Subject: Automatic diluter and plater for our food-testing laboratories

Hello,

Our technicians dilute samples in tenfold steps and spread them on agar by hand. We want a benchtop instrument that does both: it makes a dilution series in up to seven cups, then lays 50 µL, within 2 %, as a spiral on a turning agar dish. It must disinfect and rinse its needle between samples. We would take 150 a year.

It stands on a 600 mm deep bench under a shelf. Please keep it, with its bottles, within 900 mm wide, 600 deep and 350 high, and under 25 kg with the bottles empty.

It must take:
- our 5 mL cups: body 27.6 mm across, 16 deep, flange 34 across
- 90 mm dishes from several suppliers, 86 to 90 mm outside, up to 0.1 kg filled, turned at up to 150 rpm
- 1 litre GL45 bottles of diluent and disinfectant, 101 mm across
- mains of 100 to 240 V, drawing 65 W at most

It should draw up to 1 mL at a time. Agar height varies by 2 mm either way, and the needle must not cut it. Crossing from one end of its range to the other should take no more than 3 s. A blocked line must not exceed 5 bar. Electrical and mechanical safety follow IEC 61010-1.

We run and repair these machines ourselves. A technician should change the needle without tools or adjustment, and spares should be few. Cups spill, and everything near them is wiped daily with water-based disinfectant, so nothing may seep into the works.

This is a mid-priced instrument: cost matters, but repeat visits by a fitter cost us more. We know you build laboratory instruments in small batches, that moulds don't pay at this volume, and that your deburring tumbler takes only small parts.

Regards,
Laboratory operations

---

**What the brief asks of the mechanics**

The forces are small. The hard cases are a 2 % error on 50 µL (1 µL), a tip that follows agar over 4 mm without cutting it, spills above a motor, and a blocked syringe line.

**1. One line of stations**

A cup carousel would save width, but adds a driven axis and a second seal under the liquids. A two-way gantry adds a long axis. I put wash well, dish and seven cups on one straight line, so that one horizontal axis reaches them all and also moves the needle along the dish's radius to form the spiral. Cups stand 45 mm apart in 39 mm holders. The end stations are 493 mm apart. With the bottles at the right, the width is 809 mm.

**2. Crossing in 3 s**

A screw of 2 mm lead would need 6,000 rpm for 200 mm/s. A GT2 belt on a 20-tooth pulley moves 40 mm a turn and needs 300 rpm. At 2 m/s² the crossing takes 493/200 + 0.1 = 2.6 s. The head is estimated at 0.9 kg, so acceleration asks 1.8 N, and the drive is rated at 20 N. Its current is set to stall at 26 N, because the boom moves where a hand can reach it.

The carriage runs on a 12 mm profile rail on a 10 × 52 mm aluminium beam. The beam stands on two uprights 370 mm apart. Rubber buffers limit travel to 503 mm.

**3. A lift that stays up**

A belt lift could drop the needle when power fails. A Tr8 × 2 screw has a lead angle of about 5°, below the friction angle of a brass nut, so it holds without a brake. Its motor sits at the bottom with the screw pointing up, which keeps the mechanism under a hood 270 mm high. Travel is 70 mm, and at the top the tip clears the cups by 32 mm.

**4. Touching agar without cutting it**

A spring-loaded needle presses harder on high agar. I hang the needle on a balanced boom instead, 88 mm ahead of two small ball bearings, so its own weight sets the force, intended to be 0.02 N. A 3 mm pin in a 3.8 mm hole, 12 mm from the pivot, gives 0.8/12 × 88 = 5.9 mm of float at the tip. Plating starts 2° up, which leaves 3.1 mm downward and 2.8 mm upward.

The needle is a bent stainless sleeve with a PTFE liner. The liner stands out 19 mm, or 16 mm in height, so the sleeve stays above 9 mm of liquid in a cup. Hub, sleeve and liner come off forward after a knurled nut and a thumb screw. A shoulder and a flat locate the replacement.

**5. Measuring 50 µL**

A peristaltic pump's volume drifts as its hose wears. A 4.61 mm glass syringe holds 16.69 mm² × 60 mm = 1.001 mL; a bore of 4.6 mm would fall 0.3 % short of 1 mL. One full motor step moves 0.01 mm, or 0.17 µL, so the permitted 1 µL is six steps. A 1.5 mL coil in the needle line keeps a 1 mL sample out of the syringe.

At its 150 N peak the drive could make 150/16.7 = 9 MPa, or 90 bar, against a shut port. A relief valve therefore sits between syringe and selector valve, where no selector position can isolate it. It passes flow only above its setting, so one set to 5 bar would exceed the limit. Mine is set to 3 bar within 10 %. It opens by 3.3 bar, which leaves 1.7 bar for overshoot, and never below 2.7. A clear needle line asks 0.5 bar at 30 mL a minute, so flushing at 85 asks 0.5 × 85/30 = 1.4 bar and doesn't open it. Its outlet still shares the waste hose with the selector valve and the drain pump, so it can't relieve the syringe when that hose is blocked. The two diaphragm pumps are limited to 4 bar.

The lift and syringe stages share one design of slide, motor shelf, nut and sensor flag, which shortens the spares list.

**6. Turning any dish**

The motor drives the platter directly through a flexible coupling. Platter and dish have about 5.5 × 10⁻⁴ kg m². Reaching 150 rpm in 0.25 s takes 63 rad/s² × 5.5 × 10⁻⁴ = 0.035 N m, against 0.1 rated.

Three clear PET fingers under stout steel clips centre the dish. An 86 mm dish is the worst case: with friction of 0.2, its weight gives 5.6 N mm and three fingers at 0.3 N give 7.7, against 5.8 needed to start it. The platter has a closed floor; a pair of magnets holds it, and it lifts off for disinfection.

**7. Keeping spills out**

The deck is one 26 mm slab. A recess round the platter drains to the front, and a lip shuts it off at the back. The platter's skirt, a V-ring and two O-rings protect spindle and motor. Cup holders lift off ball plungers, and their bores in the deck are open below, to be wiped through. Sealant closes the seam to the body.

In the wash block the needle fills a well until it overflows, first with disinfectant, then with diluent. A drain pump empties the pot below.

A folded steel wall separates liquids from mains supply and controller. Slots in the base drain leaks on its wet side.

**8. Leads, tubes and covers**

A drag chain carries motor lead, sensor leads and needle tube to the carriage. From there a 128 mm loop of tube hangs inside the lift shroud, so lifting doesn't pull on the boom. Plugs differ by pin-out, so a motor lead can't enter a pump socket. Lifting the hood cuts power to all motors, pumps and valves.

The outer sheet covers are aluminium for mass: the hood's roof and slope, 600 × 450 × 2 mm, weigh 1.45 kg, against 4.2 kg in steel.

**Making, at 150 a year**

- Hood, lower body, rear panel: 5052 sheet, 2 mm, laser-cut and bent. They don't fit the tumbler, so their long edges get a 0.2 mm break by belt and brush.
- Base: 6 mm 6061 plate, laser-cut, drilled and chamfered.
- Screen pod, cheeks, syringe cover: printed PA12 with 3 mm walls, no mould. One cheek shape serves both sides.
- Deck: milled ABS, with every station bored in one set-up to hold the line.
- Turntable housing: ABS, turned and then milled.
- Cup holders in acetal and wash pot in polypropylene: turned. Wash block: milled polypropylene.
- Frame and stage parts: milled 6061, mostly flat plates.
- Hub, platter, spindle: turned. The hub's bearing bore is H7 and the spindle's seat is ground.
- Guards, shroud, splash wall: 1.2 mm stainless, laser-cut and bent. The long ones are no tumbler parts either; their edge break isn't in the model yet and must be added.
- Bought: motors, rails, bearings, syringe, valves, pumps, supply, touchscreen.

**Assembly and service**

1. Fit feet, lower body, deck brackets and dowelled uprights to the base.
2. Build turntable, holders and wash station into the deck; bolt it down and seal it.
3. Build the beam with rail and drive, then bolt it to the uprights.
4. Fit lift, boom and shroud, then belt, guard and drag chain.
5. Fit syringe drive, pumps, fluid panel, splash wall, supply and board.
6. Route leads and tubes, close the rear panel, and test for leaks.
7. Fit hood and syringe cover, then connect the bottles.

The syringe is reached from behind by four screws.

**Check against the brief**

Three changes required before release aren't in the model yet: the relief valve's own waste hose, the front cover and the edge break on the long stainless parts.

- Width: met, 809 mm of 900 with bottles.
- Depth: met, 506 mm from turning clips to rear cover, 517 of 600 with the waste hose; the mains plug has 122 mm behind its inlet.
- Height: met, 307 mm of 350 at the screen pod.
- Mass: 18.7 kg estimated with empty bottles; to be weighed.
- Seven cups, 86 to 90 mm dishes, GL45 bottles: met by size, with holder bores of 28 mm, 16.5 deep, a 93 mm dish seat whose fingers close to 84, and GL45 caps; dish grip to be tested.
- Tenfold dilution: ratio and mixing to be tested.
- 150 rpm with 0.1 kg: met by calculation, 0.035 N m against 0.1 rated.
- 1 mL draw: not shown. The nominal 60 mm gives 1.001 mL, but a bore only 0.01 mm under size falls short. Before release, the syringe's least bore must be agreed with its maker, or the stroke lengthened.
- 50 µL within 2 %: resolution suffices; accuracy to be tested.
- Agar ±2 mm: met, +2.8 and −3.1 mm. Marking of the agar: to be tested.
- Crossing in 3 s: met by calculation, 2.6 s.
- 5 bar: missed when the waste hose is blocked, as the relief valve empties into it too. Before release, the valve's outlet must get a hose of its own through the rear panel to the waste vessel. For all other blockages, to be tested: the relief valve opens by 3.3 bar, and its overshoot must keep within the 5 − 3.3 = 1.7 bar left.
- IEC 61010-1: missed at the front, which stays open for the boom; drives that stall at 26 N across and 60 N up and down limit the harm, but don't guard it. Before release, a cover that cuts the drives when opened must close off needle and stations, and its room within the 600 mm depth and under the shelf be worked out.
- 65 W from mains of 100 to 240 V, the rest of IEC 61010-1, needle disinfection, sealing against spills, disinfectant resistance: to be tested.
- Few spares: helped by the shared stage parts, but not counted; the list has to be drawn up before release.
- Needle change without tools or adjustment: met by construction; repeatability to be tested.
- Cost: not costed; parts and hours must be priced first.

**Weak spots I accept**

- No axis has an encoder, so a lost step shows only at a sensor.
- The platter's inertia is far above the motor rotor's, so starts need a microstepped ramp.
- Removing the deck means cutting and renewing its sealant.
- The counterweight has about 3.5 mm of adjustment, worth only 1.4 mN at the tip. A larger correction needs another weight.

design.py (build123d, millimetres) builds the pieces and their assembly, and ends with product, the parts list, where each made piece names the folder of its shop programs. Its other words: bodies: what moves as one, the first standing still; joins: how the copies of a body hold; joints: a tree, each at 0 in the pose drawn; after: joints that move first; holds_by: the pair that keeps a setting, or hand, or load; stops: copies that meet at the end of a range; couples: gears, screws, belts and cables; cables: drawn only; order: each copy with the way it comes from, and how far; show: about six seconds of the product at work; beside: lies by the product; yearly: how many are made in a year; spec: the ratings, loads, sizes and flows of such a product; drives: what moves each axis; tools: tool points with their payload; unit: two parts of one bought reducer or screw; tolerances: datums, sizes and fits that matter, by piece. Part 1 of 4:

FILE: design.py
import functools
import math
from itertools import pairwise

from build123d import *


# Microbial diluter and spiral plater. The nine stations lie on the line y = 0.

# Stock and threads
SHEET = 2  # aluminium covers; also their inside bend radius
STEEL = 1.2  # stainless sheet; also its inside bend radius
SHELL = 3  # wall of the printed covers
PLATE = 10  # frame plates
FLANGE = 18  # feet and lips of folded pieces
PITCH = {2: 0.4, 3: 0.5, 4: 0.7, 5: 0.8, 6: 1}
CLEAR = {2: 2.4, 3: 3.4, 4: 4.5, 5: 5.5, 10: 10.5}
SINK = {3: 6.5, 4: 8, 5: 10}
CLINCH_HOLE = {3: 4.2, 4: 5.4}
LEAD_IN, DOWEL_PRESS = 0.5, 0.02
BASE_BREAK, COVER_BREAK, LONG_EDGE = 0.3, 0.2, 30  # chamfers on the cut edges of base and covers, and what counts as a long edge

# Hood
HOOD_W, HOOD_TOP, HOOD_BACK, HOOD_EDGE = 600, 270, 419, 168
CREASE_Y, SLOPE, SLOPE_L, HEM = 102, 35, 133, 12
COVER_GAP, WELD_GAP = 0.3, 0.2  # seam between covers, and at the hood's welded corners
HOOD_SCREW_Y, HOOD_SCREW_Z = (130, 370), 178
HOOD_BACK_SCREW_X, HOOD_BACK_SCREW_Z, HOOD_LIP = (-150, 200), 257.5, 19

# Screen pod and 4.3 inch touchscreen (cut-out 119 x 93)
POD_X, POD_SHIFT, POD_W, POD_H, POD_RISE, POD_DRAFT = 130, -12, 147, 123, 10, 7
POD_WINDOW, POD_SCREW_X, POD_SCREW_LOW, POD_SCREW_BACK = (136, 60, 38), 50, -67, 56
SCREEN_W, SCREEN_H, SCREEN_T, DISPLAY = 128, 102, 4, (96, 55)
SCREEN_CUT, SCREEN_DEPTH, SCREEN_CLAMP_Y, CLAMP_SCREW_X = (119, 93), 27, 28, 4

# Lower body, cheeks and syringe cover
FOOT_H, BASE_T, FOOT_X, FOOT_Y = 12, 6, 262, (102, 378)
BASE_TOP = FOOT_H + BASE_T
BODY_X, BODY_FRONT, BODY_BACK = HOOD_W / 2 - SHEET - COVER_GAP, 73, HOOD_BACK - SHEET - COVER_GAP
BODY_TOP, PANEL_TOP = 188, 265
FLANGE_HOLE = 11.5  # screws in a foot, from its wall
CHEEK_X, CHEEK_L, CHEEK_H, CHEEK_BEVEL, CHEEK_TAIL = 321, 124, 149, 6, 4
CHEEK_Z = HOOD_EDGE - 0.5 - CHEEK_H / 2
CHEEK_SCREWS = [(15, -48), (15, 48), (62, 0)]
BULGE_X, BULGE_W, BULGE_SIDE, BULGE_DEPTH = 18, 124, 16, 31
BULGE_H, BULGE_SCREW_X, BULGE_SCREW_Z, HATCH = 220, 53, (70, 215), (84, 58, 252)
PANEL_SCREW_Y, PANEL_SCREW_Z, PANEL_FOOT_X = 405, (60, 150), (-200, 85, 205)
VENT, VENT_X, VENT_Z, VENT_PITCH, VENTS = (40, 2.5), -140, (62, 215), 6, 16
LEAK_SLOT, LEAK_SLOTS = 6, [(-58, 290, 392), (100, 290, 392), (205, 345, 392)]  # width; x, front and back of the drains in the base
GROMMET, BODY_GROMMET_Z = (20, 15), 38  # hole and bore: a four-way XH plug, 13.7 across its corners, passes

# Deck and stations
DECK_TOP, DECK_T, DECK_FRONT, DECK_BULGE, DECK_EDGE_R, DECK_CORNER_R = 116, 26, -24, (316.5, 22), 2, 6
RECESS_D, RECESS_DEPTH, RECESS_BLEND = 176, 13, 4
RECESS_BACK, RECESS_CORNER = 67, 12  # a lip shuts the recess off from the deck's back edge
DAM_R, SEAL_JOINT = 3, 1.5  # sealant: the bead along the deck's back edge, and the joint between deck and housing
WASH_X, TABLE_X, CUP_X, CUP_PITCH, CUPS = -248, -138, -25, 45, 7
CUP_XS = [CUP_X + k * CUP_PITCH for k in range(CUPS)]
HOLDER_D, HOLDER_TOP_D, HOLDER_H, HOLDER_BORE, DETENT_Z = 39, 32, 24, 28, -14
HOLDER_FLOOR, SPIGOT_D, SPIGOT_L, SPIGOT_PLAY, DETENT_GROOVE = 7.5, 24, 19, 0.1, (22, 2)  # the groove's diameter and width
DETENT, DETENT_BALL = (4, 9), 2.5  # ball plunger M4 x 9 and its ball
CUP_DEPTH, CUP_FLANGE, CUP_WALL, CUP_FILL = 16, 34, 0.6, 9  # the clear cup hangs by its flange, which the fingers take
WASH_FOOT, WASH_TOP, WASH_H, WASH_R = (31, 57, 6.5), (25, 46, 10), 22, 5  # width, length, middle
WASH_SLOT, WASH_WEDGE, WASH_NOSE_R = 14, (-19, 9), 2.5  # the slot narrows toward the front: apex and end of its taper
WASH_STEPS = [(30, 13), (19, 3)]  # back and floor of the slot and of its overflow channel
WELL_W, WELL_Y, WELL_FLOOR, OVERFLOW_Y, WASH_SPIGOT, WASH_SCREW_Y = 9, (-4.5, 11.5), -16, 14.7, (28, 22), 29
WELL_TUBE, WELL_TUBE_HOLE = (1, 1.59, 36), 1.5  # 1/16 inch; its 36 mm of fall beat the 29 mm of head that a drop holds back
POT_D, POT_H, POT_Y = 48, 50, 4
POT_THREAD, POT_PITCH, POT_BORE, POT_SEAT, POT_GLAND, POT_SUMP, POT_FLOOR = 36, 1.5, 28.4, 16, (31.1, 2.8), 20, 6
POT_RING, ELBOW = (27.5, 2), (5, 12, 18.5)  # bore and cord; the drain elbow's thread, drop and reach
BRACKET_XS, BRACKET_ARM, BRACKET_FOOT, DECK_SCREW_Y = (-207, -69, 222), 18, (96, 146), (8, 44)

# Turntable
HOUSING_D, HOUSING_LOW = 106, 17
PLATTER_D, PLATTER_Z, PLATTER_H, DISH_SEAT, DISH_FLOOR = 112, 105, 14, 93, 11
DISH_D, DISH_H, AGAR = 90, 14, 4  # 90 mm Petri dish
CLIP_W, CLIP_ANGLES, CLIP_TOP, CLIP_SCREW_Z, CLIP_LEG, CLIP_CORNER = 12, (4, 124, 244), 22.5, 10, 5, 2
CLIP_TIP = (48.5, 25.5)  # radius from the spindle, and height
FINGER_W, FINGER_T, FINGER_R, FINGER_FREE_D = 10, 0.5, 1.5, 84  # the clear spring under each clip: 0.3 N on a dish's foot of 86, 1 N on 90, 1.3 N on 92
FINGER_TOP, FINGER_KNEE, FINGER_NOSE_Z, FINGER_LIP = 20.3, (47.5, 23.3), 13, (1.2, 1.4)
CLIP_SEAT, CLIP_NOTCH = (13, 1.5), (12, 48.5, 2.5)  # width and depth of a clip's seat; width, reach and corner of the finger's room
CLIP_FLAT = PLATTER_D / 2 - CLIP_SEAT[1]
HOUSING_WALL, HOUSING_ROOF, HUB_D, HUB_FLANGE, HUB_H, HUB_SCREWS = 6, 8, 32, (76, 6), 28, (56, 24)
HUB_RING, HUB_GROOVE = (29.5, 1.5), (29.6, 20, 22)  # O-ring: bore and cord; its groove: diameter, from and to
SEAT_RING, SEAT_GROOVE, SEAT_TRACK = (66, 1.5), (2, 1.15), (72, 41, 8.5)  # O-ring under the deck; its groove; the oblong that it follows
HUB_Z = DECK_TOP - DECK_T - HOUSING_ROOF - HUB_FLANGE[1]
BEARING_608, BEARING_623 = (8, 12.5, 22, 7), (3, 5.2, 10, 4)  # bore, inner ring, outside, width
BEARING_Z, STANDOFF_L, DISC_Z, DISC_D, TABLE_SENSOR_Y = (3, 18), 30, -7, 31, 23.5  # from the hub's underside
SPINDLE_Z = HUB_Z + BEARING_Z[1] + BEARING_608[3]
SPINDLE_L, SPINDLE_NECK, SPINDLE_HEAD, PLATTER_RECESS = 41.5, (12, 7.5), (28, 3.5), (88, 4.5)
MAGNET, MAGNET_POCKET, DRIVE_PIN_R, DRIVE_PIN_HOLE = (12, 2), (12.1, 2.1), 10.5, (3.2, 2.8)  # two magnets hold the platter down with about 15 N
SPINDLE_TOP = SPINDLE_NECK[1] + SPINDLE_HEAD[1]
PLATTER_SOCKET = SPINDLE_Z + SPINDLE_TOP - PLATTER_Z
TABLE_MOTOR_Z, COUPLING, COUPLING_Z, TABLE_LEAD_HOLE = HUB_Z - STANDOFF_L, (16, 20), 48.8, 16
INNER_SPACER, BEARING_GAP = (8.1, 12), BEARING_Z[1] - BEARING_Z[0] - BEARING_608[3]

# Steppers: side, length, screw pitch, shaft diameter, shaft length (NEMA 17 and NEMA 14 flanges, pilot 22)
X_MOTOR, TABLE_MOTOR = (42.3, 40, 31, 5, 24), (42.3, 28, 31, 5, 13)
Z_MOTOR, SYRINGE_MOTOR = (35.2, 28, 26, 8, 105), (42.3, 34, 31, 8, 100)
PILOT = 22
# Miniature rails: width, height, pitch, sink, top, block width, block length, screws along and across, thread depth
RAIL_12, RAIL_9 = (12, 8, 25, 4.5, 13, 27, 45.4, 20, 20, 3.5), (9, 6.5, 20, 3.5, 10, 20, 28.9, 10, 15, 3)
BUFFER_D, BUFFER_H, BUFFER_SEAT = 10, 9.5, 5
SENSOR_PITCH, SENSOR_LUG, SENSOR_SLOT = 14, 3, 6.5  # fork sensor: screws, lug, middle of the slot

# X axis
X_POSE = CUP_XS[4]
BEAM_Y, BEAM_Z, BEAM_L, BEAM_LOW, BEAM_HIGH, SHOULDER = 186, 172, 586, -28, 24, 1.5
X_RAIL_L, UPRIGHT_X, BEAM_SCREW_Z, END_SCREW_X, END_SCREW_Z = 548, 185, (-18, 15), (256, 280), (-16, 14)
X_BUFFER_Z = -10  # the buffers stand on the beam's shoulder, where they meet the block's flank beside its channel
X_END = X_RAIL_L / 2 - RAIL_12[6] / 2
UPRIGHT_FOOT, UPRIGHT_HEAD, UPRIGHT_SCREW_Y, DOWEL_Y = 80, 47, (12, 68), 40
PULLEY_X, BELT_Y, BELT_Z, BELT_W, BELT_PITCH, PULLEY_TEETH, END_PLATE = 273, 183.5, 218, 6, 2, 20, 6
PULLEY_R = PULLEY_TEETH * BELT_PITCH / (2 * math.pi)
BELT_BACK, BELT_LAND, BELT_TOOTH = 0.38, 0.25, 0.7
JAW_W, JAW_L, JAW_H, JAW_GROOVE, JAW_SCREW_X, CAP_SCREW_Y, CAP_T = 25, 21, 6, 0.85, 8, 17, 3
CAP_GROOVE, CAP_GROOVE_Y = (1, 0.5), (3, 13.8)  # width and depth, from and to
CAP_GROOVE_XS = [(k - 5.5) * BELT_PITCH for k in range(12)]
JAW_TOP = BELT_Z - PULLEY_R - BELT_BACK + JAW_GROOVE
GUARD_FRONT, GUARD_TOP, GUARD_BACK_L, GUARD_SCREW_X, GUARD_SCREW_Z, GUARD_PLAY = -11.7, 56.5, 484, (-220, 0, 220), 17, 1
STRIP_L, STRIP_H, STRIP_SCREW_X, NOTCH = 524, 14, (-240, -80, 80, 240), (3, 5.5)
TRAY_X, TRAY_Z, TRAY_W, TRAY_SCREW_Z, CHAIN_Y, CHAIN_FIXED_X, CHAIN_MOVING_X, CHAIN_TOP = (-200, 285), 176, 27, 163, 256, -20, -5, 250
CHAIN_END, CHAIN_SCREW_X, UNION_AT = (24, 16, 12), 6, (-10, 50)

# Screw stages of the lift and the syringe: origin on the plate's face, level with the motor's flange
CARRIAGE_T, STAGE_Z, STAGE_X = 8, 120, (-33, 26)
STAGE_Y = BEAM_Y - RAIL_12[4] - CARRIAGE_T
CARRIAGE_Z, X_SENSOR_Z, CHAIN_BRACKET_SCREWS = (-4, 134), 2.5, [(-10, 118), (10, 118)]
SCREW_Y, SHELF, SHELF_SCREW_X, SLIDE_LOW, FLAG_X = -27, (44, 49, 8), 16, 39, -22
Z_RAIL_L, SYRINGE_RAIL_L, Z_POSE, SYRINGE_POSE = 99, 89, 25, 30
Z_TRAVEL, SYRINGE_TRAVEL = Z_RAIL_L - RAIL_9[6], SYRINGE_RAIL_L - RAIL_9[6]
SLIDE_W, SLIDE_BACK, SLIDE_DEPTH, SLIDE_Z, ARM_SCREW_Y, NUT_CIRCLE = 26, 5.5, 32, (-26, -14, 10), (-4.5, -27.5), 16
NUT_Y, ARM_SCREW_Z, ARM_X, ARM_REBATE, SCREW_LEAD = SCREW_Y + RAIL_9[4], (SLIDE_Z[0] + SLIDE_Z[1]) / 2, (7, 19), -33.5, 2
ARM_LEDGE, ARM_LEDGE_Y, ARM_PAD = 3, (-27, -8), (4, 6)  # the boom arm lies on the slide's step and against its front
SHROUD_TOP, SHROUD_LID, SHROUD_SLOT_Z, SHROUD_PLAY, SHROUD_SCREW_Z = 124, 38, 104, 1, (20, 116)
TUBE_CLIP_AT, TUBE_CLIP_EYE, LOOP_L = (-22.5, 0, 76), (7, 1.4), 128  # the tube's loop hangs between this clip and the guide on the slide
GUIDE_X, GUIDE_Y, GUIDE_Z, GUIDE_NOSE, GUIDE_LUG = -26.5, (-45, -21), (-26, -9.5), (4, 8), 3  # from the slide's origin; the nose's width and length
GUIDE_ENTRY, GUIDE_R, GUIDE_GROOVE, GUIDE_SINK, LARGE_WASHER = -30.5, 10, 2.5, (9.2, 1), (3.2, 9, 0.8)  # the washer in its sink presses the tube 0.1 into the groove
PUMP_Y, PUMP_Z, PUMP_PLATE, PUMP_FOOT_X, SYRINGE_AT, VALVE_Z, VALVE_SCREWS = 362, 55, (33, 201), 20, (13, -58), 181.5, 26
VALVE_PORTS, VALVE_R, RELIEF_H, BARREL_L, PLUNGER_L = (-120, -75, 75, 120), 13, 12, 75, 75
PLUNGER_NOSE, PLUNGER_CRANK_Y = 4, (-36.5, -41)  # the plunger arm's nose: its thickness, and where it drops below and above
SYRINGE_STOP_X, SYRINGE_STOP_D = 16.5, 5  # a dowel stops the plunger arm 1.9 before the plunger meets the glass

# Needle and floating boom
TIP_Z, NEEDLE_LEAN, NEEDLE_RISE, NEEDLE_R, SLEEVE_D, LINER_D = 128, 30, 43, 44, 2.4, 1.6
LINER_OUT = 19  # the sleeve's mouth stays above the liquid in cup and well
SLEEVE_WALL, SLEEVE_END, PIVOT_Y, STOP_Y, STOP_HOLE = 0.3, 57, 88, -12, 3.8
PIVOT_Z = TIP_Z + NEEDLE_RISE  # level with the tube, which passes the pivot on its way to the boom
NEEDLE_COLLAR, NEEDLE_NOSE, NEEDLE_SHANK, LINER_NUT, THUMB_HEAD = (9, 1.5), (5, 4), (7, 10), (7, 6), (10, 2.5)  # diameters and lengths
PORT_THREAD, PORT_DRILL = (4.83, 0.794, 5), (4.05, 6.5)  # flat-bottom port 10-32 UNF: diameter, pitch and depth; its core and floor
LINER_FLANGE, FERRULE, FERRULE_CONE, FERRULE_TAPER = (3.6, 0.4), (3.9, 1), (3.6, 3.4), 0.25
NEEDLE_FLAT, NEEDLE_FLAT_L, NEEDLE_SCREW_Y, THUMB_L = 3, 4, 3, 10
PIVOT_BORE, PIVOT_FLANGE = 10.02, (11.5, 1)  # F623 bearings, set in retaining compound
PIVOT_PIN, PIVOT_PIN_HEAD, PIVOT_PIN_THREAD, PIVOT_SINK = (2.98, 15), (5, 2), (2, 4), 2  # a shoulder screw, a slip fit in the bearings
PIVOT_SPRING, PIVOT_SPRING_FREE = (0.4, 4.4, 2.5), 4.5  # wire, outside and working coils; fitted 3 long, it preloads both bearings with 2 N
BOOM_X, BOOM_BOSS_X, BOOM_NECK, BOOM_HUB, BOOM_TAIL = (4, 11), -5, 5, 7, 13.5  # beside the needle; half heights; behind the pivot
WEIGHT_D, WEIGHT_L, WEIGHT_Y, SPACER_L, SPACER_D = 10, 6, 16, 1, 5  # the weight trims the tip's force of 0.02 N
WEIGHT_THREAD = 5  # depth of the rod's thread in the boom, which ends short of the pivot's bore
BOOM_FRONT, BOOM_MIDDLE, PORT_FLOOR = SLEEVE_END - PIVOT_Y, sum(BOOM_X) / 2, NEEDLE_SHANK[1] - PORT_DRILL[1]
LINER_END, GUIDE_TUBE_X = SLEEVE_END + PORT_FLOOR + LINER_FLANGE[1], GUIDE_X + GUIDE_GROOVE - LINER_D / 2
PIVOT_ENDS, PIVOT_HEAD_X = (BOOM_X[0] - PIVOT_FLANGE[1], BOOM_X[1] + PIVOT_FLANGE[1]), SLIDE_W / 2 + PIVOT_SINK - PIVOT_PIN[1]
FLOAT, PLATING_FLOAT = math.degrees((STOP_HOLE - 3) / -STOP_Y), 2  # all of the float, and what the agar takes of it
NEEDLE_STRAIGHT = (NEEDLE_RISE - NEEDLE_R * (1 - math.sin(math.radians(NEEDLE_LEAN)))) / math.cos(math.radians(NEEDLE_LEAN))

# Electrics
WALL_Y, WALL_X, WALL_BACK, WALL_FOOT = 282, (-294, -70), BODY_BACK - SHEET - COVER_GAP, 16
BOARD_X, BOARD_Z, BOARD, BOARD_SCREWS, BOARD_RISE = -182, 165, (160, 110, 1.6), (150, 100), 8
SUPPLY_AT, SUPPLY, SUPPLY_SCREWS, SUPPLY_RISE = (-190, 348), (129, 97, 30), (105, 77), 12
INLET_AT, INLET_BODY, BOOT_L, BOND_AT = (-235, 110), (27.1, 47.1), 42, (-268, 350)  # the covers share one bonding screw
MAINS_EARTH = (-185, BODY_BACK, 110)  # the protective earth has a stud of its own beside the inlet, masked when coated
PANEL_EARTH, BODY_EARTH, HOOD_EARTH = (-276, BODY_BACK, 70), (-BODY_X, 350, 100), (-HOOD_W / 2, 350, 230)  # flush studs, masked when coated
LEAD_CLIP_X, LEAD_CLIP_Y, LEAD_CLIP_XS, LEAD_CLIP_YS, LEAD_CLIP_RISE = -284, 112, (-220, -100, 20), (235, 150), 3.5  # the screen's lead under the hood
SWITCH_Y, SWITCH_Z, SWITCH_PITCH, SWITCH_TRIM, HOOD_REST = 380, 259.3, 9.5, 1.2, 30
WALL_GROMMETS_FRONT, WALL_GROMMETS_SIDE = [(-276, 172), (TABLE_X, 75), (-88, 200)], [(325, 205), (315, 75)]
PLUGS = {  # places on the board
    "X motor": (56, 47), "Z motor": (28, 47), "table motor": (0, 47), "syringe motor": (-28, 47), "valve motor": (-56, 47),
    "supply": (72, -16), "hood switch": (72, 4), "screen": (58, -47),
    "X sensor": (40, -47), "Z sensor": (26, -47), "table sensor": (12, -47), "syringe sensor": (-2, -47), "valve sensor": (-16, -47),
    "flush pump": (-72, 4), "drain pump": (-72, -9), "inlet valve": (-72, -22), "outlet valve": (-72, -35)}

# Fluid system
FLUID_Y, FLUID_X, FLUID_TOP, FLUID_FOOT_X = 335, (110, 275), 244, (130, 250)
INLET_VALVE, OUTLET_VALVE, COIL_AT = (200, 140), (140, 140), (245, 215)
TEES, CROSS_AT = [(168, 168), (200, 200), (140, 200)], (245, 140)  # diluent, disinfectant and needle line; waste
PUMPS, PUMP_SCREW_X, MOUNT_H = [(170, 368), (240, 368)], 22, 10
BULKHEADS = [(108, 228), (165, 228), (258, 125)]  # diluent, disinfectant, waste

# Bottles: 1 litre, GL45
BOTTLES, BOTTLE_D, BOTTLE_H, CAP_D, CAP_H, CAP_PORT_X, FILTER_D, FILTER_Z = [(437, 90), (437, 288)], 101, 226, 54, 25, 8, 29, 288

UP, DOWN, LEFT, RIGHT, FRONT, BACK = (0, 0, 1), (0, 0, -1), (-1, 0, 0), (1, 0, 0), (0, -1, 0), (0, 1, 0)
LOW, HIGH = (Align.CENTER, Align.CENTER, Align.MIN), (Align.CENTER, Align.CENTER, Align.MAX)
ACROSS_Y = Plane((0, 0, 0), RIGHT, FRONT)  # sketch in x and z; its normal points to -y
SIN, COS = math.sin(math.radians(SLOPE)), math.cos(math.radians(SLOPE))
SLANT = Plane((0, 0, 0), RIGHT, (0, -SIN, COS))  # the hood's front, from the crease


def seat(at, out=UP, x=None):
    return Location(Plane(origin=at, x_dir=x, z_dir=out))


def seats(spots, out, frame=Location()):
    return [frame * seat(p, out) for p in spots]


def shifted(spots, way, far=1):
    return [tuple(Vector(p) + Vector(way) * far) for p in spots]


def grid(dx, dy, z=0):
    return [(i * dx / 2, j * dy / 2, z) for i in (-1, 1) for j in (-1, 1)]


def block(x, y, z, mode=Mode.ADD):
    with Locations((min(x), min(y), min(z))):
        Box(abs(x[1] - x[0]), abs(y[1] - y[0]), abs(z[1] - z[0]), align=Align.MIN, mode=mode)


def boss(spots, out, d, height):
    with Locations(*seats(spots, out)):
        Cylinder(d / 2, height, align=LOW)


def drill(spots, out, d, depth):
    with Locations(*seats(spots, out)):
        Cylinder(d / 2, depth, align=HIGH, mode=Mode.SUBTRACT)


def tap(spots, out, m, depth):
    """A blind thread, drilled three pitches deeper."""
    drill(spots, out, m, depth)
    drill(spots, out, m - PITCH[m], depth + 3 * PITCH[m])


def counterbore(spots, out, m, depth, sink):
    drill(spots, out, CLEAR[m], depth)
    drill(spots, out, SINK[m], sink)


def lead_in(spots, out, d):
    """The chamfer at the mouth of a bore."""
    with Locations(*seats(spots, out)):
        Cone(d / 2, d / 2 + LEAD_IN, LEAD_IN, align=HIGH, mode=Mode.SUBTRACT)


def prism(section, plane, start, end, mode=Mode.ADD):
    extrude(plane.offset(start) * section, amount=end - start, dir=plane.z_dir, mode=mode)


def outline(*corners):
    """A polygon; a third number rounds its corner."""
    with BuildSketch() as sketch:
        Polygon(*[c[:2] for c in corners], align=None)
        for c in corners:
            if len(c) > 2:
                fillet(sketch.vertices().sort_by_distance(c[:2])[0], c[2])
    return sketch.sketch


def pad(u, v, r=0):
    return outline(*[(a, b, r) if r else (a, b) for a, b in ((u[0], v[0]), (u[1], v[0]), (u[1], v[1]), (u[0], v[1]))])


def centred(size, r=0):
    return pad((-size[0] / 2, size[0] / 2), (-size[1] / 2, size[1] / 2), r)


def slot(a, b, width):
    with BuildSketch() as sketch:
        SlotCenterPoint((Vector(a) + Vector(b)) / 2, b, width)
    return sketch.sketch


def turned(*corners, mode=Mode.ADD):
    revolve(ACROSS_Y * outline(*corners), Axis.Z, mode=mode)


def fold(points, t, r=None):
    """The section of a folded sheet. The points run along one face, with the metal on their left; a third number is that bend's inside radius."""
    points, radii = [Vector(p[:2]) for p in points], [p[2] if len(p) > 2 else r or t for p in points]
    ways = [(b - a).normalized() for a, b in pairwise(points)]
    left = lambda w: Vector(-w.Y, w.X)
    with BuildSketch() as section:
        with BuildLine():
            for depth in (0, t):
                here = points[0] + left(ways[0]) * depth
                for p, inside, a, b in zip(points[1:], radii[1:], ways, ways[1:]):
                    turn = math.copysign(1, a.cross(b).Z)
                    radius = inside + t * (turn > 0)
                    centre = p - a * radius * math.tan(math.radians(a.get_angle(b)) / 2) + left(a) * radius * turn
                    start, end = (centre - left(w) * (radius * turn - depth) for w in (a, b))
                    if (start - here).length > 1e-6:
                        Line(here, start)
                    TangentArc(start, end, tangent=a)
                    here = end
                Line(here, points[-1] + left(ways[-1]) * depth)
            Line(points[0], points[0] + left(ways[0]) * t)
            Line(points[-1], points[-1] + left(ways[-1]) * t)
        make_face()
    return section.sketch


def break_edges(sheet, width, in_reach=lambda at: False):
    """Chamfers a cover's long cut edges on both faces, and the short ones that a hand meets. A width of 0 leaves them as the laser cuts them."""
    cuts = sheet.faces().filter_by(GeomType.PLANE).filter_by(lambda face: 2 * face.area / face.outer_wire().length < SHEET)
    if width:
        chamfer(cuts.edges().filter_by(GeomType.LINE).filter_by(lambda edge: edge.length > LONG_EDGE or in_reach(edge.center())), width)


def slant(along, out=0):
    """y and z, from the crease, of a point on the hood's front."""
    return along * COS - out * SIN, along * SIN + out * COS


def rail_holes(rail, length):
    count = int((length - 10) // rail[2]) + 1
    return [(k - (count - 1) / 2) * rail[2] for k in range(count)]


def stage_middle(length):
    return SLIDE_LOW + (length - RAIL_9[6]) / 2


def stage_rail_spots(length):
    return [(0, 0, stage_middle(length) + z) for z in rail_holes(RAIL_9, length)]


def stage_buffer_spots(length):
    return [(0, 0, stage_middle(length) + side * (length + BUFFER_D) / 2) for side in (-1, 1)]


def stage_sensor_z(length):
    return SLIDE_LOW + length - RAIL_9[6] - 6.5


# Screw places that two pieces share, in the product's frame
BRACKET_SCREW_Y = (BRACKET_FOOT[0] + 10, BRACKET_FOOT[1] - 10)
FOOT_SPOTS = [(s * FOOT_X, y, BASE_TOP) for s in (-1, 1) for y in FOOT_Y]
BODY_SPOTS = [(x, BODY_FRONT + FLANGE_HOLE, BASE_TOP) for x in (-170, 0, 170)] + [(s * (BODY_X - FLANGE_HOLE), y, BASE_TOP) for s in (-1, 1) for y in (230, 330)]
PANEL_SPOTS = [(x, BODY_BACK - FLANGE_HOLE, BASE_TOP) for x in PANEL_FOOT_X]
WALL_SPOTS = [(x, WALL_Y + 10, BASE_TOP) for x in (-270, -100)] + [(WALL_X[1] - 10, y, BASE_TOP) for y in (335, 365)]
EARTH_SPOTS = [(*BOND_AT, BASE_TOP)]
FLUID_SPOTS = [(x, FLUID_Y - FLANGE_HOLE, BASE_TOP) for x in FLUID_FOOT_X]
MOUNT_SPOTS = [(x + s * PUMP_SCREW_X, y, BASE_TOP) for x, y in PUMPS for s in (-1, 1)]
SUPPLY_SPOTS = shifted(grid(*SUPPLY_SCREWS), (*SUPPLY_AT, BASE_TOP))
BRACKET_SPOTS = [(x, y, BASE_TOP) for x in BRACKET_XS for y in BRACKET_SCREW_Y]
UPRIGHT_SPOTS = [(s * UPRIGHT_X, BEAM_Y + PLATE + y, BASE_TOP) for s in (-1, 1) for y in UPRIGHT_SCREW_Y]
DOWEL_SPOTS = [(s * UPRIGHT_X, BEAM_Y + PLATE + DOWEL_Y, BASE_TOP) for s in (-1, 1)]  # the beam squares the uprights about them
PUMP_X = BULGE_X + SYRINGE_AT[0]
PUMP_SPOTS = [(PUMP_X + s * PUMP_FOOT_X, PUMP_Y - PLATE / 2, BASE_TOP) for s in (-1, 1)]
DECK_SPOTS = [(x, y, DECK_TOP - DECK_T) for x in BRACKET_XS for y in DECK_SCREW_Y]
HUB_SPOTS = shifted(grid(*HUB_SCREWS), (TABLE_X, 0, DECK_TOP - DECK_T))
HOOD_BACK_SPOTS = [(x, BODY_BACK, HOOD_BACK_SCREW_Z) for x in HOOD_BACK_SCREW_X]
BULGE_SPOTS = [(BULGE_X + s * BULGE_SCREW_X, BODY_BACK, z) for s in (-1, 1) for z in BULGE_SCREW_Z]
INLET_SPOTS = [(INLET_AT[0] + s * 20, BODY_BACK, INLET_AT[1]) for s in (-1, 1)]
BOARD_SPOTS = [(BOARD_X + x, WALL_Y, BOARD_Z + z) for x, z, _ in grid(*BOARD_SCREWS)]
SWITCH_SPOTS = [(WALL_X[1], SWITCH_Y + s * SWITCH_PITCH / 2, SWITCH_Z) for s in (-1, 1)]
FRONT_GROMMETS = [(x, BODY_FRONT, BODY_GROMMET_Z) for x in (TABLE_X, WASH_X)]
FLUID_M3_SPOTS = [(x + s * 6, FLUID_Y, z) for x, z in (INLET_VALVE, OUTLET_VALVE) for s in (-1, 1)] + [(x, FLUID_Y, z) for x, z in (*TEES, CROSS_AT)]
# The same, in the frame of a sub-assembly
POD_LOW_SPOTS = [(s * POD_SCREW_X, *slant(POD_SCREW_LOW)) for s in (-1, 1)]
POD_TOP_SPOTS = [(s * POD_SCREW_X, POD_SCREW_BACK, 0) for s in (-1, 1)]
BEAM_SPOTS = [(s * UPRIGHT_X, 0, z) for s in (-1, 1) for z in BEAM_SCREW_Z]
END_SPOTS = [(s * x, PLATE, z) for s in (-1, 1) for x in END_SCREW_X for z in END_SCREW_Z]
X_RAIL_SPOTS = [(x, 0, 0) for x in rail_holes(RAIL_12, X_RAIL_L)]
X_BUFFER_SPOTS = [(s * (X_RAIL_L + BUFFER_D) / 2, -SHOULDER, X_BUFFER_Z) for s in (-1, 1)]
STRIP_SPOTS = [(x, PLATE / 2, BEAM_LOW) for x in STRIP_SCREW_X]
GUARD_SPOTS = [(x, PLATE, GUARD_SCREW_Z) for x in GUARD_SCREW_X]
LIP_SPOTS = [(x, PLATE / 2, BEAM_HIGH) for x in STRIP_SCREW_X]
CAP_SPOTS = [(s * JAW_SCREW_X, CAP_SCREW_Y, 0) for s in (-1, 1)]
X_BLOCK_SPOTS = [(x, 0, BEAM_Z - STAGE_Z + z) for x, z, _ in grid(*RAIL_12[7:9])]
JAW_SPOTS = [(s * JAW_SCREW_X, 0, JAW_TOP - JAW_H / 2 - STAGE_Z) for s in (-1, 1)]
SHELF_SPOTS = [(s * SHELF_SCREW_X, 0, SHELF[2] / 2) for s in (-1, 1)]
SLIDE_SPOTS = [(x, -SLIDE_BACK, z) for x, z, _ in grid(RAIL_9[8], RAIL_9[7])]
NUT_SPOTS = shifted(grid(NUT_CIRCLE / math.sqrt(2), NUT_CIRCLE / math.sqrt(2)), (0, NUT_Y, SLIDE_Z[1]))
ARM_SPOTS = [(0, y, ARM_SCREW_Z) for y in ARM_SCREW_Y]
VALVE_SPOTS = [(SYRINGE_AT[0] + x, 0, VALVE_Z + z) for x, z, _ in grid(VALVE_SCREWS, VALVE_SCREWS)]
SHROUD_SPOTS = [[(x, CARRIAGE_T / 2, z) for z in SHROUD_SCREW_Z] for x in STAGE_X]  # left and right
SHROUD_FRONT_SPOTS = [(0, -SHELF[1], SHELF[2] / 2)]
SYRINGE_STOP_SPOTS = [(SYRINGE_STOP_X, 0, SLIDE_LOW + SYRINGE_TRAVEL + SLIDE_Z[1] + SYRINGE_STOP_D / 2)]
SENSOR_SPOTS = [(0, s * SENSOR_PITCH / 2, SENSOR_LUG) for s in (-1, 1)]
CHAIN_SPOTS = [(s * CHAIN_SCREW_X, 0, 0) for s in (-1, 1)]


def on_base(spots):
    """From the product's frame to that of a piece whose origin lies on the base, under the stations."""
    return shifted(spots, DOWN, BASE_TOP)


# Covers

def make_hood(edge_break=COVER_BREAK):
    """Origin in the middle of the crease. The seams beside the slope are welded and dressed before coating."""
    half, back, low, bend = HOOD_W / 2, HOOD_BACK - CREASE_Y, HOOD_EDGE - HOOD_TOP, 2 * SHEET
    hem = [slant(-SLOPE_L), slant(-SLOPE_L, -2 * bend), slant(HEM - SLOPE_L, -2 * bend)]
    with BuildPart() as hood:
        prism(fold([(back, -HOOD_LIP), (back, 0), (0, 0), *hem], SHEET), Plane.YZ, bend - half, half - bend)
        prism(fold([slant(-SHEET), *hem], SHEET), Plane.YZ, SHEET + WELD_GAP - half, half - SHEET - WELD_GAP)
        prism(fold([(half, -2 * bend), (half, 0), (-half, 0), (-half, -2 * bend)], SHEET), ACROSS_Y, bend + 1 - back, -SHEET)
        side = outline((back, -bend), slant(-bend / SIN), (*hem[0], 3), (*hem[1], 3), (BODY_FRONT - CREASE_Y, low), (back, low))
        prism(side, Plane.YZ, -half, SHEET - half)
        prism(side, Plane.YZ, half - SHEET, half)
        wide = (POD_X - POD_WINDOW[0] / 2, POD_X + POD_WINDOW[0] / 2)
        prism(pad(wide, (-POD_WINDOW[1], 0)), SLANT, -5, 1, Mode.SUBTRACT)  # opening under the pod
        block(wide, (0, POD_WINDOW[2]), (-5, 1), Mode.SUBTRACT)
        drill(shifted(POD_LOW_SPOTS, RIGHT, POD_X), SLANT.z_dir, CLEAR[3], SHEET)
        drill(shifted(POD_TOP_SPOTS, RIGHT, POD_X), UP, CLEAR[3], SHEET)
        drill([(half, y - CREASE_Y, HOOD_SCREW_Z - HOOD_TOP) for y in HOOD_SCREW_Y], RIGHT, CLEAR[4], HOOD_W)
        drill([(x, back, z - HOOD_TOP) for x, _, z in HOOD_BACK_SPOTS], BACK, CLEAR[4], SHEET)
        drill(shifted([HOOD_EARTH], (0, CREASE_Y, HOOD_TOP), -1), LEFT, 4, SHEET)
        break_edges(hood, edge_break, in_reach=lambda at: math.isclose(abs(at.X), half) or math.isclose(at.Y, back))  # the outside of its corners
    return hood.part


def make_screen_pod():
    """Origin on the hood's crease."""
    depth, spread = 60, 2 * math.tan(math.radians(POD_DRAFT))
    with BuildPart() as pod:
        for wall, mode in ((0, Mode.ADD), (SHELL, Mode.SUBTRACT)):
            for drop in (wall, depth + wall):
                with BuildSketch(SLANT.offset(POD_RISE - drop)):
                    with Locations((0, POD_SHIFT)):
                        RectangleRounded(POD_W - 2 * wall + spread * drop, POD_H - 2 * wall + spread * drop, 2)
            loft(mode=mode)
        boss(POD_LOW_SPOTS, SLANT.z_dir, 9, POD_RISE - 1)
        boss(POD_TOP_SPOTS, UP, 9, 7.5)
        prism(outline(slant(-SLOPE_L), (0, 0), (SLOPE_L, 0), (SLOPE_L, -SLOPE_L)), Plane.YZ, -POD_W, POD_W, Mode.SUBTRACT)  # seat on the hood
        prism(pad((-SCREEN_CUT[0] / 2, SCREEN_CUT[0] / 2), (POD_SHIFT - SCREEN_CUT[1] / 2, POD_SHIFT + SCREEN_CUT[1] / 2), 1), SLANT, 0, POD_RISE, Mode.SUBTRACT)
        drill(POD_LOW_SPOTS, -SLANT.z_dir, 4, 5.5)  # for heat-set inserts
        drill(POD_TOP_SPOTS, DOWN, 4, 5.5)
    return pod.part


def make_lower_body(edge_break=COVER_BREAK):
    bend, top = 2 * SHEET, BODY_TOP - BASE_TOP
    with BuildPart() as body:
        prism(fold([(-BODY_X, BODY_BACK), (-BODY_X, BODY_FRONT), (BODY_X, BODY_FRONT), (BODY_X, BODY_BACK)], SHEET), Plane.XY, bend, top)
        prism(fold([(BODY_FRONT, 2 * bend), (BODY_FRONT, 0), (BODY_FRONT + FLANGE, 0)], SHEET), Plane.YZ, 6 - BODY_X, BODY_X - 6)
        for corners in ([(-BODY_X, 2 * bend), (-BODY_X, 0), (FLANGE - BODY_X, 0)], [(BODY_X - FLANGE, 0), (BODY_X, 0), (BODY_X, 2 * bend)]):
            prism(fold(corners, SHEET), ACROSS_Y, -BODY_BACK, -BODY_FRONT - FLANGE - SHEET)
        front = (-BODY_FRONT - SHEET, -BODY_FRONT)
        prism(pad((0, BODY_FRONT + bend + 1), (DECK_TOP - BASE_TOP, top + 10), 1), Plane.YZ, -HOOD_W, HOOD_W, Mode.SUBTRACT)  # the boom's way, with a finger's room under it and beside it
        for x in BRACKET_XS:
            prism(pad((x - PLATE / 2 - 1, x + PLATE / 2 + 1), (36, DECK_TOP - DECK_T - BASE_TOP + 1), 1), ACROSS_Y, *front, Mode.SUBTRACT)
        drill(on_base(FRONT_GROMMETS), FRONT, GROMMET[0], SHEET)
        drill(on_base(BODY_SPOTS), DOWN, CLEAR[4], SHEET)
        drill(on_base([(BODY_X, y, HOOD_SCREW_Z) for y in HOOD_SCREW_Y]), RIGHT, CLINCH_HOLE[4], 2 * BODY_X)
        drill(on_base([(BODY_X, PANEL_SCREW_Y, z) for z in PANEL_SCREW_Z]), RIGHT, CLEAR[4], 2 * BODY_X)
        drill(on_base([(BODY_X, BODY_FRONT + y, CHEEK_Z + z) for y, z in CHEEK_SCREWS]), RIGHT, CLEAR[3], 2 * BODY_X)
        drill(on_base([BODY_EARTH]), LEFT, 4, SHEET)
        break_edges(body, edge_break)
    return body.part


def cheek_body(wall):
    """Either cheek, less a wall on every side but the open one."""
    thick, half = CHEEK_X - BODY_X, CHEEK_H / 2 - wall
    with BuildPart() as solid:
        with BuildSketch():
            with BuildLine():
                TangentArc((thick - wall, wall), (CHEEK_TAIL - wall, CHEEK_L - wall), tangent=(0, 1))
                Polyline((CHEEK_TAIL - wall, CHEEK_L - wall), (0, CHEEK_L - wall), (0, wall), (thick - wall, wall))
            make_face()
        extrude(amount=half, both=True)
        prism(outline((0, -half), (thick, CHEEK_BEVEL - half), (thick, half - CHEEK_BEVEL), (0, half)), ACROSS_Y, -CHEEK_L, 0, Mode.INTERSECT)
    return solid.part


def make_cheek():
    """Alike above and below, so that one piece serves both sides."""
    spots = [(0, y, z) for y, z in CHEEK_SCREWS]
    with BuildPart() as cheek:
        add(cheek_body(0))
        add(cheek_body(SHELL), mode=Mode.SUBTRACT)
        block((0, SHELL), (SHELL, 3 * SHELL), (SHELL - CHEEK_H / 2, CHEEK_H / 2 - SHELL))  # lip, behind the edge of the body's opening
        for spot, height in zip(spots, (21.5, 21.5, 16.5)):
            boss([spot], RIGHT, 9, height)
        drill(spots, LEFT, 4, 6)  # for heat-set inserts
    return cheek.part


def make_rear_panel(edge_break=COVER_BREAK):
    half, bend, top = BODY_X - SHEET, 2 * SHEET, PANEL_TOP - BASE_TOP
    face = (-BODY_BACK, SHEET - BODY_BACK)
    with BuildPart() as panel:
        prism(fold([(half, BODY_BACK - 20), (half, BODY_BACK), (-half, BODY_BACK), (-half, BODY_BACK - 20)], SHEET), Plane.XY, bend, top)
        prism(fold([(BODY_BACK - FLANGE, 0), (BODY_BACK, 0), (BODY_BACK, 2 * bend)], SHEET), Plane.YZ, 20 - half, half - 20)
        prism(pad((BULGE_X - HATCH[0] / 2, BULGE_X + HATCH[0] / 2), (HATCH[1] - BASE_TOP, HATCH[2] - BASE_TOP), 4), ACROSS_Y, *face, Mode.SUBTRACT)
        x, z = INLET_AT[0], INLET_AT[1] - BASE_TOP
        prism(pad((x - 13.75, x + 13.75), (z - 23.75, z + 23.75), 2), ACROSS_Y, *face, Mode.SUBTRACT)  # IEC C14 inlet, 27.5 x 47.5
        with BuildSketch(ACROSS_Y.offset(-BODY_BACK)):
            with Locations(*[(VENT_X, z - BASE_TOP) for z in VENT_Z]):
                with GridLocations(VENT_PITCH, 1, VENTS, 1):
                    SlotOverall(*VENT, rotation=90)
        extrude(amount=SHEET, mode=Mode.SUBTRACT)
        drill(on_base(HOOD_BACK_SPOTS + BULGE_SPOTS), BACK, CLINCH_HOLE[4], SHEET)
        drill(on_base(INLET_SPOTS), BACK, CLINCH_HOLE[3], SHEET)
        drill(on_base([PANEL_EARTH, MAINS_EARTH]), BACK, 4, SHEET)
        drill(on_base([(x, BODY_BACK, z) for x, z in BULKHEADS]), BACK, CLEAR[10], SHEET)
        drill(on_base([(half, PANEL_SCREW_Y, z) for z in PANEL_SCREW_Z]), RIGHT, CLINCH_HOLE[4], 2 * half)
        drill(on_base(PANEL_SPOTS), DOWN, CLEAR[4], SHEET)
        break_edges(panel, edge_break)
    return panel.part


def bulge_plan(wall):
    half = BULGE_W / 2 - wall
    with BuildSketch() as plan:
        with BuildLine():
            ThreePointArc((half, BULGE_SIDE - wall / 2), (0, BULGE_DEPTH - wall), (-half, BULGE_SIDE - wall / 2))
            Polyline((-half, BULGE_SIDE - wall / 2), (-half, 0), (half, 0), (half, BULGE_SIDE - wall / 2))
        make_face()
        fillet(plan.vertices().group_by(Axis.Y)[-1], 6 - wall)
    return plan.sketch


def make_syringe_cover():
    """Origin on the rear panel, level with the hood's top."""
    spots = shifted(BULGE_SPOTS, (BULGE_X, BODY_BACK, HOOD_TOP), -1)
    with BuildPart() as cover:
        prism(bulge_plan(0), Plane.XY, -BULGE_H, 0)
        prism(bulge_plan(SHELL), Plane.XY, SHELL - BULGE_H, -SHELL, Mode.SUBTRACT)
        with Locations(*shifted(spots, BACK, BULGE_DEPTH / 2)):
            Box(16, BULGE_DEPTH, 14)
        prism(bulge_plan(0), Plane.XY, -BULGE_H, 0, Mode.INTERSECT)
        block((-BULGE_W, BULGE_W), (0, SHEET + 2 * COVER_GAP), (-HOOD_LIP - 1, 0), Mode.SUBTRACT)  # step over the hood's lip
        drill(spots, FRONT, CLEAR[4], BULGE_DEPTH)
        drill(shifted(spots, BACK, 4), FRONT, 9, BULGE_DEPTH)
    return cover.part


# Frame

def base_plan():
    with BuildSketch() as plan:
        add(pad((1 - BODY_X, BODY_X - 1), (BODY_FRONT + 1, BODY_BACK - 1), 4))
        for x, front, back in LEAK_SLOTS:  # a leak leaves on the wet side of the splash wall
            add(slot((x, front), (x, back), LEAK_SLOT), mode=Mode.SUBTRACT)
    return plan.sketch


def make_base_plate(edge_break=BASE_BREAK):
    with BuildPart() as base:
        prism(base_plan(), Plane.XY, -BASE_T, 0)
        if edge_break:
            chamfer(base.faces().filter_by(Plane.XY).edges(), edge_break)
        drill(on_base(FOOT_SPOTS), UP, 5, BASE_T)
        drill(on_base(BODY_SPOTS + PANEL_SPOTS + WALL_SPOTS + FLUID_SPOTS + MOUNT_SPOTS + DOWEL_SPOTS + EARTH_SPOTS), UP, 4, BASE_T)
        drill(on_base(BRACKET_SPOTS + UPRIGHT_SPOTS + PUMP_SPOTS), UP, CLEAR[5], BASE_T)
        drill(on_base(SUPPLY_SPOTS), UP, CLEAR[3], BASE_T)
    return base.part


def make_deck_bracket():
    top, (front, back) = DECK_TOP - DECK_T - BASE_TOP, BRACKET_FOOT
    with BuildPart() as bracket:
        prism(outline((-4, top), (-4, top - BRACKET_ARM, 3), (56, top - BRACKET_ARM, 8), (front, 26, 8), (front, 0), (back, 0), (back, 32, 8), (front, top, 8)), Plane.YZ, -PLATE / 2, PLATE / 2)
        tap([(0, y, 0) for y in BRACKET_SCREW_Y], DOWN, 5, 12)
        drill([(0, y, top) for y in DECK_SCREW_Y], UP, CLEAR[4], BRACKET_ARM)
    return bracket.part


def make_upright():
    top = BEAM_Z + BEAM_HIGH - BASE_TOP
    with BuildPart() as upright:
        prism(outline((0, 0), (UPRIGHT_FOOT, 0), (UPRIGHT_FOOT, 24, 8), (UPRIGHT_HEAD, 120, 8), (UPRIGHT_HEAD, top, 8), (0, top)), Plane.YZ, -PLATE / 2, PLATE / 2)
        tap([(0, y, 0) for y in UPRIGHT_SCREW_Y], DOWN, 5, 12)
        drill([(0, DOWEL_Y, 0)], DOWN, 4 - DOWEL_PRESS, 8)
        tap([(0, 0, BEAM_Z + z - BASE_TOP) for z in BEAM_SCREW_Z], FRONT, 5, 13)
        tap([(0, UPRIGHT_HEAD, TRAY_SCREW_Z - BASE_TOP)], BACK, 4, 8)
    return upright.part


# Deck and stations

def recess_plan(out):
    with BuildSketch() as plan:
        with Locations((TABLE_X, 0)):
            Circle(RECESS_D / 2 + out)
        split(bisect_by=Plane((0, RECESS_BACK + out, 0), RIGHT, FRONT))
        fillet(plan.vertices().group_by(Axis.Y)[-1], RECESS_CORNER + out)
    return plan.sketch


def recess_room():
    """The recess round the platter, with its blended floor and its rounded rim. It drains to the front."""
    with BuildPart() as room:
        prism(recess_plan(0), Plane.XY, -RECESS_DEPTH, 0)
        prism(recess_plan(DECK_EDGE_R + 1), Plane.XY, 0, 1)
        floor, rim, _ = room.faces().filter_by(Plane.XY).sort_by(Axis.Z)
        fillet(rim.inner_wires()[0].edges(), DECK_EDGE_R)
        fillet(floor.edges(), RECESS_BLEND)
    return room.part

def make_deck():
    """Origin on its top face. Every station is bored in one set-up."""
    back, half = BODY_FRONT - COVER_GAP, HOOD_W / 2
    with BuildPart() as deck:
        with BuildSketch() as plan:
            with BuildLine():
                for s in (-1, 1):
                    ThreePointArc((s * half, DECK_FRONT), (s * DECK_BULGE[0], DECK_BULGE[1]), (s * CHEEK_X, back))
                Line((-half, DECK_FRONT), (half, DECK_FRONT))
                Line((-CHEEK_X, back), (CHEEK_X, back))
            make_face()
            fillet(plan.vertices().group_by(Axis.Y)[0], DECK_CORNER_R)
            fillet(plan.vertices().group_by(Axis.Y)[-1], 3)
        extrude(amount=DECK_T, dir=DOWN)
        fillet(deck.edges().group_by(Axis.Z)[0] + deck.edges().group_by(Axis.Z)[-1], DECK_EDGE_R)
        add(recess_room(), mode=Mode.SUBTRACT)
        drill([(TABLE_X, 0, 0)], UP, HUB_D, DECK_T)
        drill([(x, 0, 0) for x in CUP_XS], UP, SPIGOT_D, DECK_T)  # open below, to be wiped through
        drill([(x, DECK_FRONT, DETENT_Z) for x in CUP_XS], FRONT, DETENT[0], -DECK_FRONT)
        drill([(WASH_X, POT_Y, 0)], UP, WASH_SPIGOT[0], DECK_T)
        drill([(WASH_X, POT_Y, -DECK_T)], DOWN, POT_THREAD - POT_PITCH, POT_SEAT)
        drill([(WASH_X, POT_Y, -DECK_T)], DOWN, POT_THREAD, POT_SEAT - 2.5)
        lead_in([(x, 0, 0) for x in CUP_XS], UP, SPIGOT_D)
        lead_in([(WASH_X, POT_Y, 0)], UP, WASH_SPIGOT[0])
        lead_in([(TABLE_X, 0, -DECK_T)], DOWN, HUB_D)
        counterbore([(WASH_X, WASH_SCREW_Y, -DECK_T)], DOWN, 3, DECK_T, DECK_T - 6)
        drill(shifted(DECK_SPOTS + HUB_SPOTS, DOWN, DECK_TOP), DOWN, 5, 9)  # for heat-set inserts
    return deck.part


def make_deck_seal():
    """Origin as the deck's. Fills the seam between deck, body and cheeks, and stands as a soft dam before the body's opening."""
    back, bend, r = BODY_FRONT - COVER_GAP, 2 * SHEET, DECK_EDGE_R
    with BuildPart() as seal:
        block((3 - CHEEK_X, CHEEK_X - 3), (back - r, BODY_FRONT), (-r, 0))
        block((-BODY_X, BODY_X), (BODY_FRONT, BODY_FRONT + bend), (-r, 0))
        prism(pad((-BODY_X, BODY_X), (BODY_FRONT, BODY_BACK), bend), Plane.XY, -r, 0, Mode.SUBTRACT)  # the body's rounded corners
        drill([(CHEEK_X, back - r, -r)], RIGHT, 2 * r, 2 * CHEEK_X)  # the deck's rounded edge
        with BuildSketch(Plane.YZ):
            with Locations((BODY_FRONT + SHEET - DAM_R, 0)):
                Circle(DAM_R)
            split(bisect_by=Plane.ZX)
        extrude(amount=BODY_X, both=True)
    return seal.part


def make_cup_holder():
    """A ball plunger snaps into the groove of its spigot; it lifts out with about 10 N."""
    r, spigot, neck, edge = HOLDER_BORE / 2, SPIGOT_D / 2 - SPIGOT_PLAY, DETENT_GROOVE[0] / 2, DETENT_GROOVE[1] / 2
    with BuildPart() as holder:
        with BuildSketch(ACROSS_Y) as section:
            with BuildLine():
                TangentArc((HOLDER_D / 2, 2), (HOLDER_TOP_D / 2, HOLDER_H), tangent=(0, 1))
                Polyline((HOLDER_TOP_D / 2, HOLDER_H), (r + 0.5, HOLDER_H), (r, HOLDER_H - 0.5), (r, HOLDER_FLOOR), (0, HOLDER_FLOOR), (0, -SPIGOT_L), (spigot - 1, -SPIGOT_L), (spigot, 2 - SPIGOT_L),
                         (spigot, DETENT_Z - edge), (neck, DETENT_Z - edge), (neck, DETENT_Z + edge), (spigot, DETENT_Z + edge), (spigot, 0), (HOLDER_D / 2, 0), (HOLDER_D / 2, 2))
            make_face()
            fillet(section.vertices().sort_by_distance((HOLDER_TOP_D / 2, HOLDER_H))[0], 1)
        revolve(axis=Axis.Z)
    return holder.part


def make_wash_block():
    """The well fills, spills into the channel round it, and both drain into the pot."""
    half, (apex, taper) = WASH_SLOT / 2, WASH_WEDGE
    with BuildPart() as wash:
        for (width, length, middle), z in ((WASH_FOOT, 0), (WASH_TOP, WASH_H)):
            with BuildSketch(Plane.XY.offset(z)):
                with Locations((0, middle)):
                    RectangleRounded(width, length, WASH_R)
        loft()
        boss([(0, POT_Y, 0)], DOWN, WASH_SPIGOT[0] - 0.1, WASH_SPIGOT[1])
        chamfer(wash.edges().group_by(Axis.Z)[0], 1)
        for back, floor in WASH_STEPS:
            prism(outline((0, apex, WASH_NOSE_R), (half, taper, WASH_R), (half, back, WASH_R), (-half, back, WASH_R), (-half, taper, WASH_R)), Plane.XY, floor, WASH_H, Mode.SUBTRACT)
        prism(slot((0, WELL_Y[0] + WELL_W / 2), (0, WELL_Y[1] - WELL_W / 2), WELL_W), Plane.XY, WELL_FLOOR, WASH_H, Mode.SUBTRACT)
        drill([(0, OVERFLOW_Y, -WASH_SPIGOT[1])], DOWN, 2.8, WASH_SPIGOT[1] + WASH_STEPS[1][1])
        drill([(0, 0, -WASH_SPIGOT[1])], DOWN, WELL_TUBE_HOLE, WASH_SPIGOT[1] + WELL_FLOOR)  # its tube bleeds 17 mL a minute of the 85 that the flush pump brings
        drill([(0, WASH_SCREW_Y, 0)], DOWN, 4, 7.5)  # for a heat-set insert
    return wash.part


def make_wash_pot():
    """The gland in its rim squeezes a 2 mm O-ring by a fifth, against the wash block's spigot."""
    r, root, nose, (gland, deep) = POT_THREAD / 2, POT_THREAD / 2 - 1.2, POT_SEAT - 0.2, POT_GLAND
    with BuildPart() as pot:
        turned((0, -POT_H), (POT_D / 2, -POT_H, 3), (POT_D / 2, 0), (root, 0), (root, 3), (r, 3), (r, 10), (root, 11.2), (root, nose), (gland / 2 + 0.3, nose), (gland / 2, nose - 0.5),
               (gland / 2, POT_SEAT - deep), (POT_BORE / 2, POT_SEAT - deep), (POT_BORE / 2, 2), (POT_SUMP / 2, -6), (POT_SUMP / 2, POT_FLOOR - POT_H), (0, POT_FLOOR - POT_H))
        drill([(0, 0, -POT_H)], DOWN, 6, POT_FLOOR)  # on the axis, so that it doesn't matter where the pot's thread ends
    return pot.part


# Turntable

def seat_track(out):
    """The line of the O-ring that keeps spills from the housing's bore and screws."""
    length, width, r = SEAT_TRACK
    return centred((length + 2 * out, width + 2 * out), r + out)


def make_turntable_housing():
    """Origin under the deck. Its front rises before the deck's edge, up to the floor of the recess."""
    r, low, top = HOUSING_D / 2, HOUSING_LOW - DECK_TOP + DECK_T, DECK_T - RECESS_DEPTH
    with BuildPart() as housing:
        turned((r - HOUSING_WALL, low), (r, low, 2), (r, top), (HUB_D / 2, top), (HUB_D / 2, LEAD_IN - HOUSING_ROOF), (HUB_D / 2 + LEAD_IN, -HOUSING_ROOF), (r - HOUSING_WALL, -HOUSING_ROOF))
        block((-r, r), (DECK_FRONT - SEAL_JOINT, r), (0, top), Mode.SUBTRACT)
        drill(grid(*HUB_SCREWS), UP, CLEAR[4], HOUSING_ROOF)
        prism(seat_track(SEAT_GROOVE[0] / 2) - seat_track(-SEAT_GROOVE[0] / 2), Plane.XY, -SEAT_GROOVE[1], 0, Mode.SUBTRACT)
        drill([(0, r, BODY_GROMMET_Z - DECK_TOP + DECK_T)], BACK, TABLE_LEAD_HOLE, 2 * HOUSING_WALL)
    return housing.part


def make_housing_seal():
    """Origin as the housing's. Fills the joint before the deck's edge, flush with the floor of the recess."""
    r, top = HOUSING_D / 2, DECK_T - RECESS_DEPTH
    with BuildPart() as seal:
        Cylinder(r, top, align=LOW)
        block((-r, r), (-r, DECK_FRONT - SEAL_JOINT), (0, top), Mode.SUBTRACT)
        prism(pad((DECK_FRONT, HOUSING_D), (0, DECK_T), DECK_EDGE_R), Plane.YZ, -r, r, Mode.SUBTRACT)
    return seal.part


def make_bearing_hub():
    (flange, t), r, bore, seat_z = HUB_FLANGE, HUB_D / 2 - 0.05, BEARING_608[2] / 2, BEARING_Z[1] + BEARING_608[3]
    with BuildPart() as hub:
        turned((bore + 0.5, 0), (flange / 2, 0), (flange / 2, t), (r, t), (r, HUB_H - 0.5), (r - 0.5, HUB_H), (6.5, HUB_H), (6.5, seat_z + 1), (9.5, seat_z + 1), (9.5, seat_z), (bore, seat_z),
               (bore, BEARING_Z[0]), (bore + 0.5, BEARING_Z[0]), (bore + 0.5, BEARING_Z[0] - 1.1), (bore, BEARING_Z[0] - 1.1), (bore, 0.5))  # groove for a DIN 472 circlip
        counterbore(grid(TABLE_MOTOR[2], TABLE_MOTOR[2], t), UP, 3, t, 3.2)
        revolve(ACROSS_Y * pad((HUB_GROOVE[0] / 2, HUB_D), HUB_GROOVE[1:]), Axis.Z, mode=Mode.SUBTRACT)
        drill(grid(*HUB_SCREWS, t), UP, CLEAR[4], t)
        drill([(s * SENSOR_PITCH / 2, TABLE_SENSOR_Y, t) for s in (-1, 1)], UP, 3, t)
    return hub.part


def make_bearing_spacer():
    with BuildPart() as spacer:
        boss([(0, 0, 0)], UP, BEARING_608[2] - 0.2, BEARING_GAP)
        Hole(9.5)
    return spacer.part


def make_inner_spacer():
    """Stands between the inner rings, so that no axial force on them passes through the balls."""
    with BuildPart() as spacer:
        boss([(0, 0, 0)], UP, INNER_SPACER[1], BEARING_GAP)
        Hole(INNER_SPACER[0] / 2)
    return spacer.part


def make_spindle():
    """Origin at the shoulder that rests on the upper bearing. Its head centres the platter."""
    r, (neck, rise), groove = BEARING_608[0] / 2, SPINDLE_NECK, BEARING_Z[0] - BEARING_Z[1] - BEARING_608[3]
    head = SPINDLE_HEAD[0] / 2 - 0.03
    with BuildPart() as spindle:
        turned((0, -SPINDLE_L), (r - 0.5, -SPINDLE_L), (r, 0.5 - SPINDLE_L), (r, groove - 0.9), (r - 0.2, groove - 0.9), (r - 0.2, groove), (r, groove), (r, 0), (neck / 2 - 0.4, 0), (neck / 2, 0.7), (neck / 2, rise),
               (head, rise), (head, SPINDLE_TOP - LEAD_IN), (head - LEAD_IN, SPINDLE_TOP), (0, SPINDLE_TOP))  # groove for a DIN 471 circlip
        block((r - 0.5, r), (-r, r), (-SPINDLE_L, groove - 3), Mode.SUBTRACT)  # flat for the set screws
        drill([(0, 0, SPINDLE_TOP)], UP, *MAGNET_POCKET)
        drill([(DRIVE_PIN_R, 0, SPINDLE_TOP)], UP, 3 - DOWEL_PRESS, SPINDLE_HEAD[1])
    return spindle.part


def make_index_disc():
    with BuildPart() as disc:
        turned((4, 0), (DISC_D / 2, 0), (DISC_D / 2, 1), (8, 1), (8, 7.5), (4.3, 7.5), (4, 7.2))
        prism(slot((0, 12.5), (0, DISC_D), 3), Plane.XY, 0, 1, Mode.SUBTRACT)
        drill([(8, 0, 4.2)], RIGHT, 3, 8)
    return disc.part
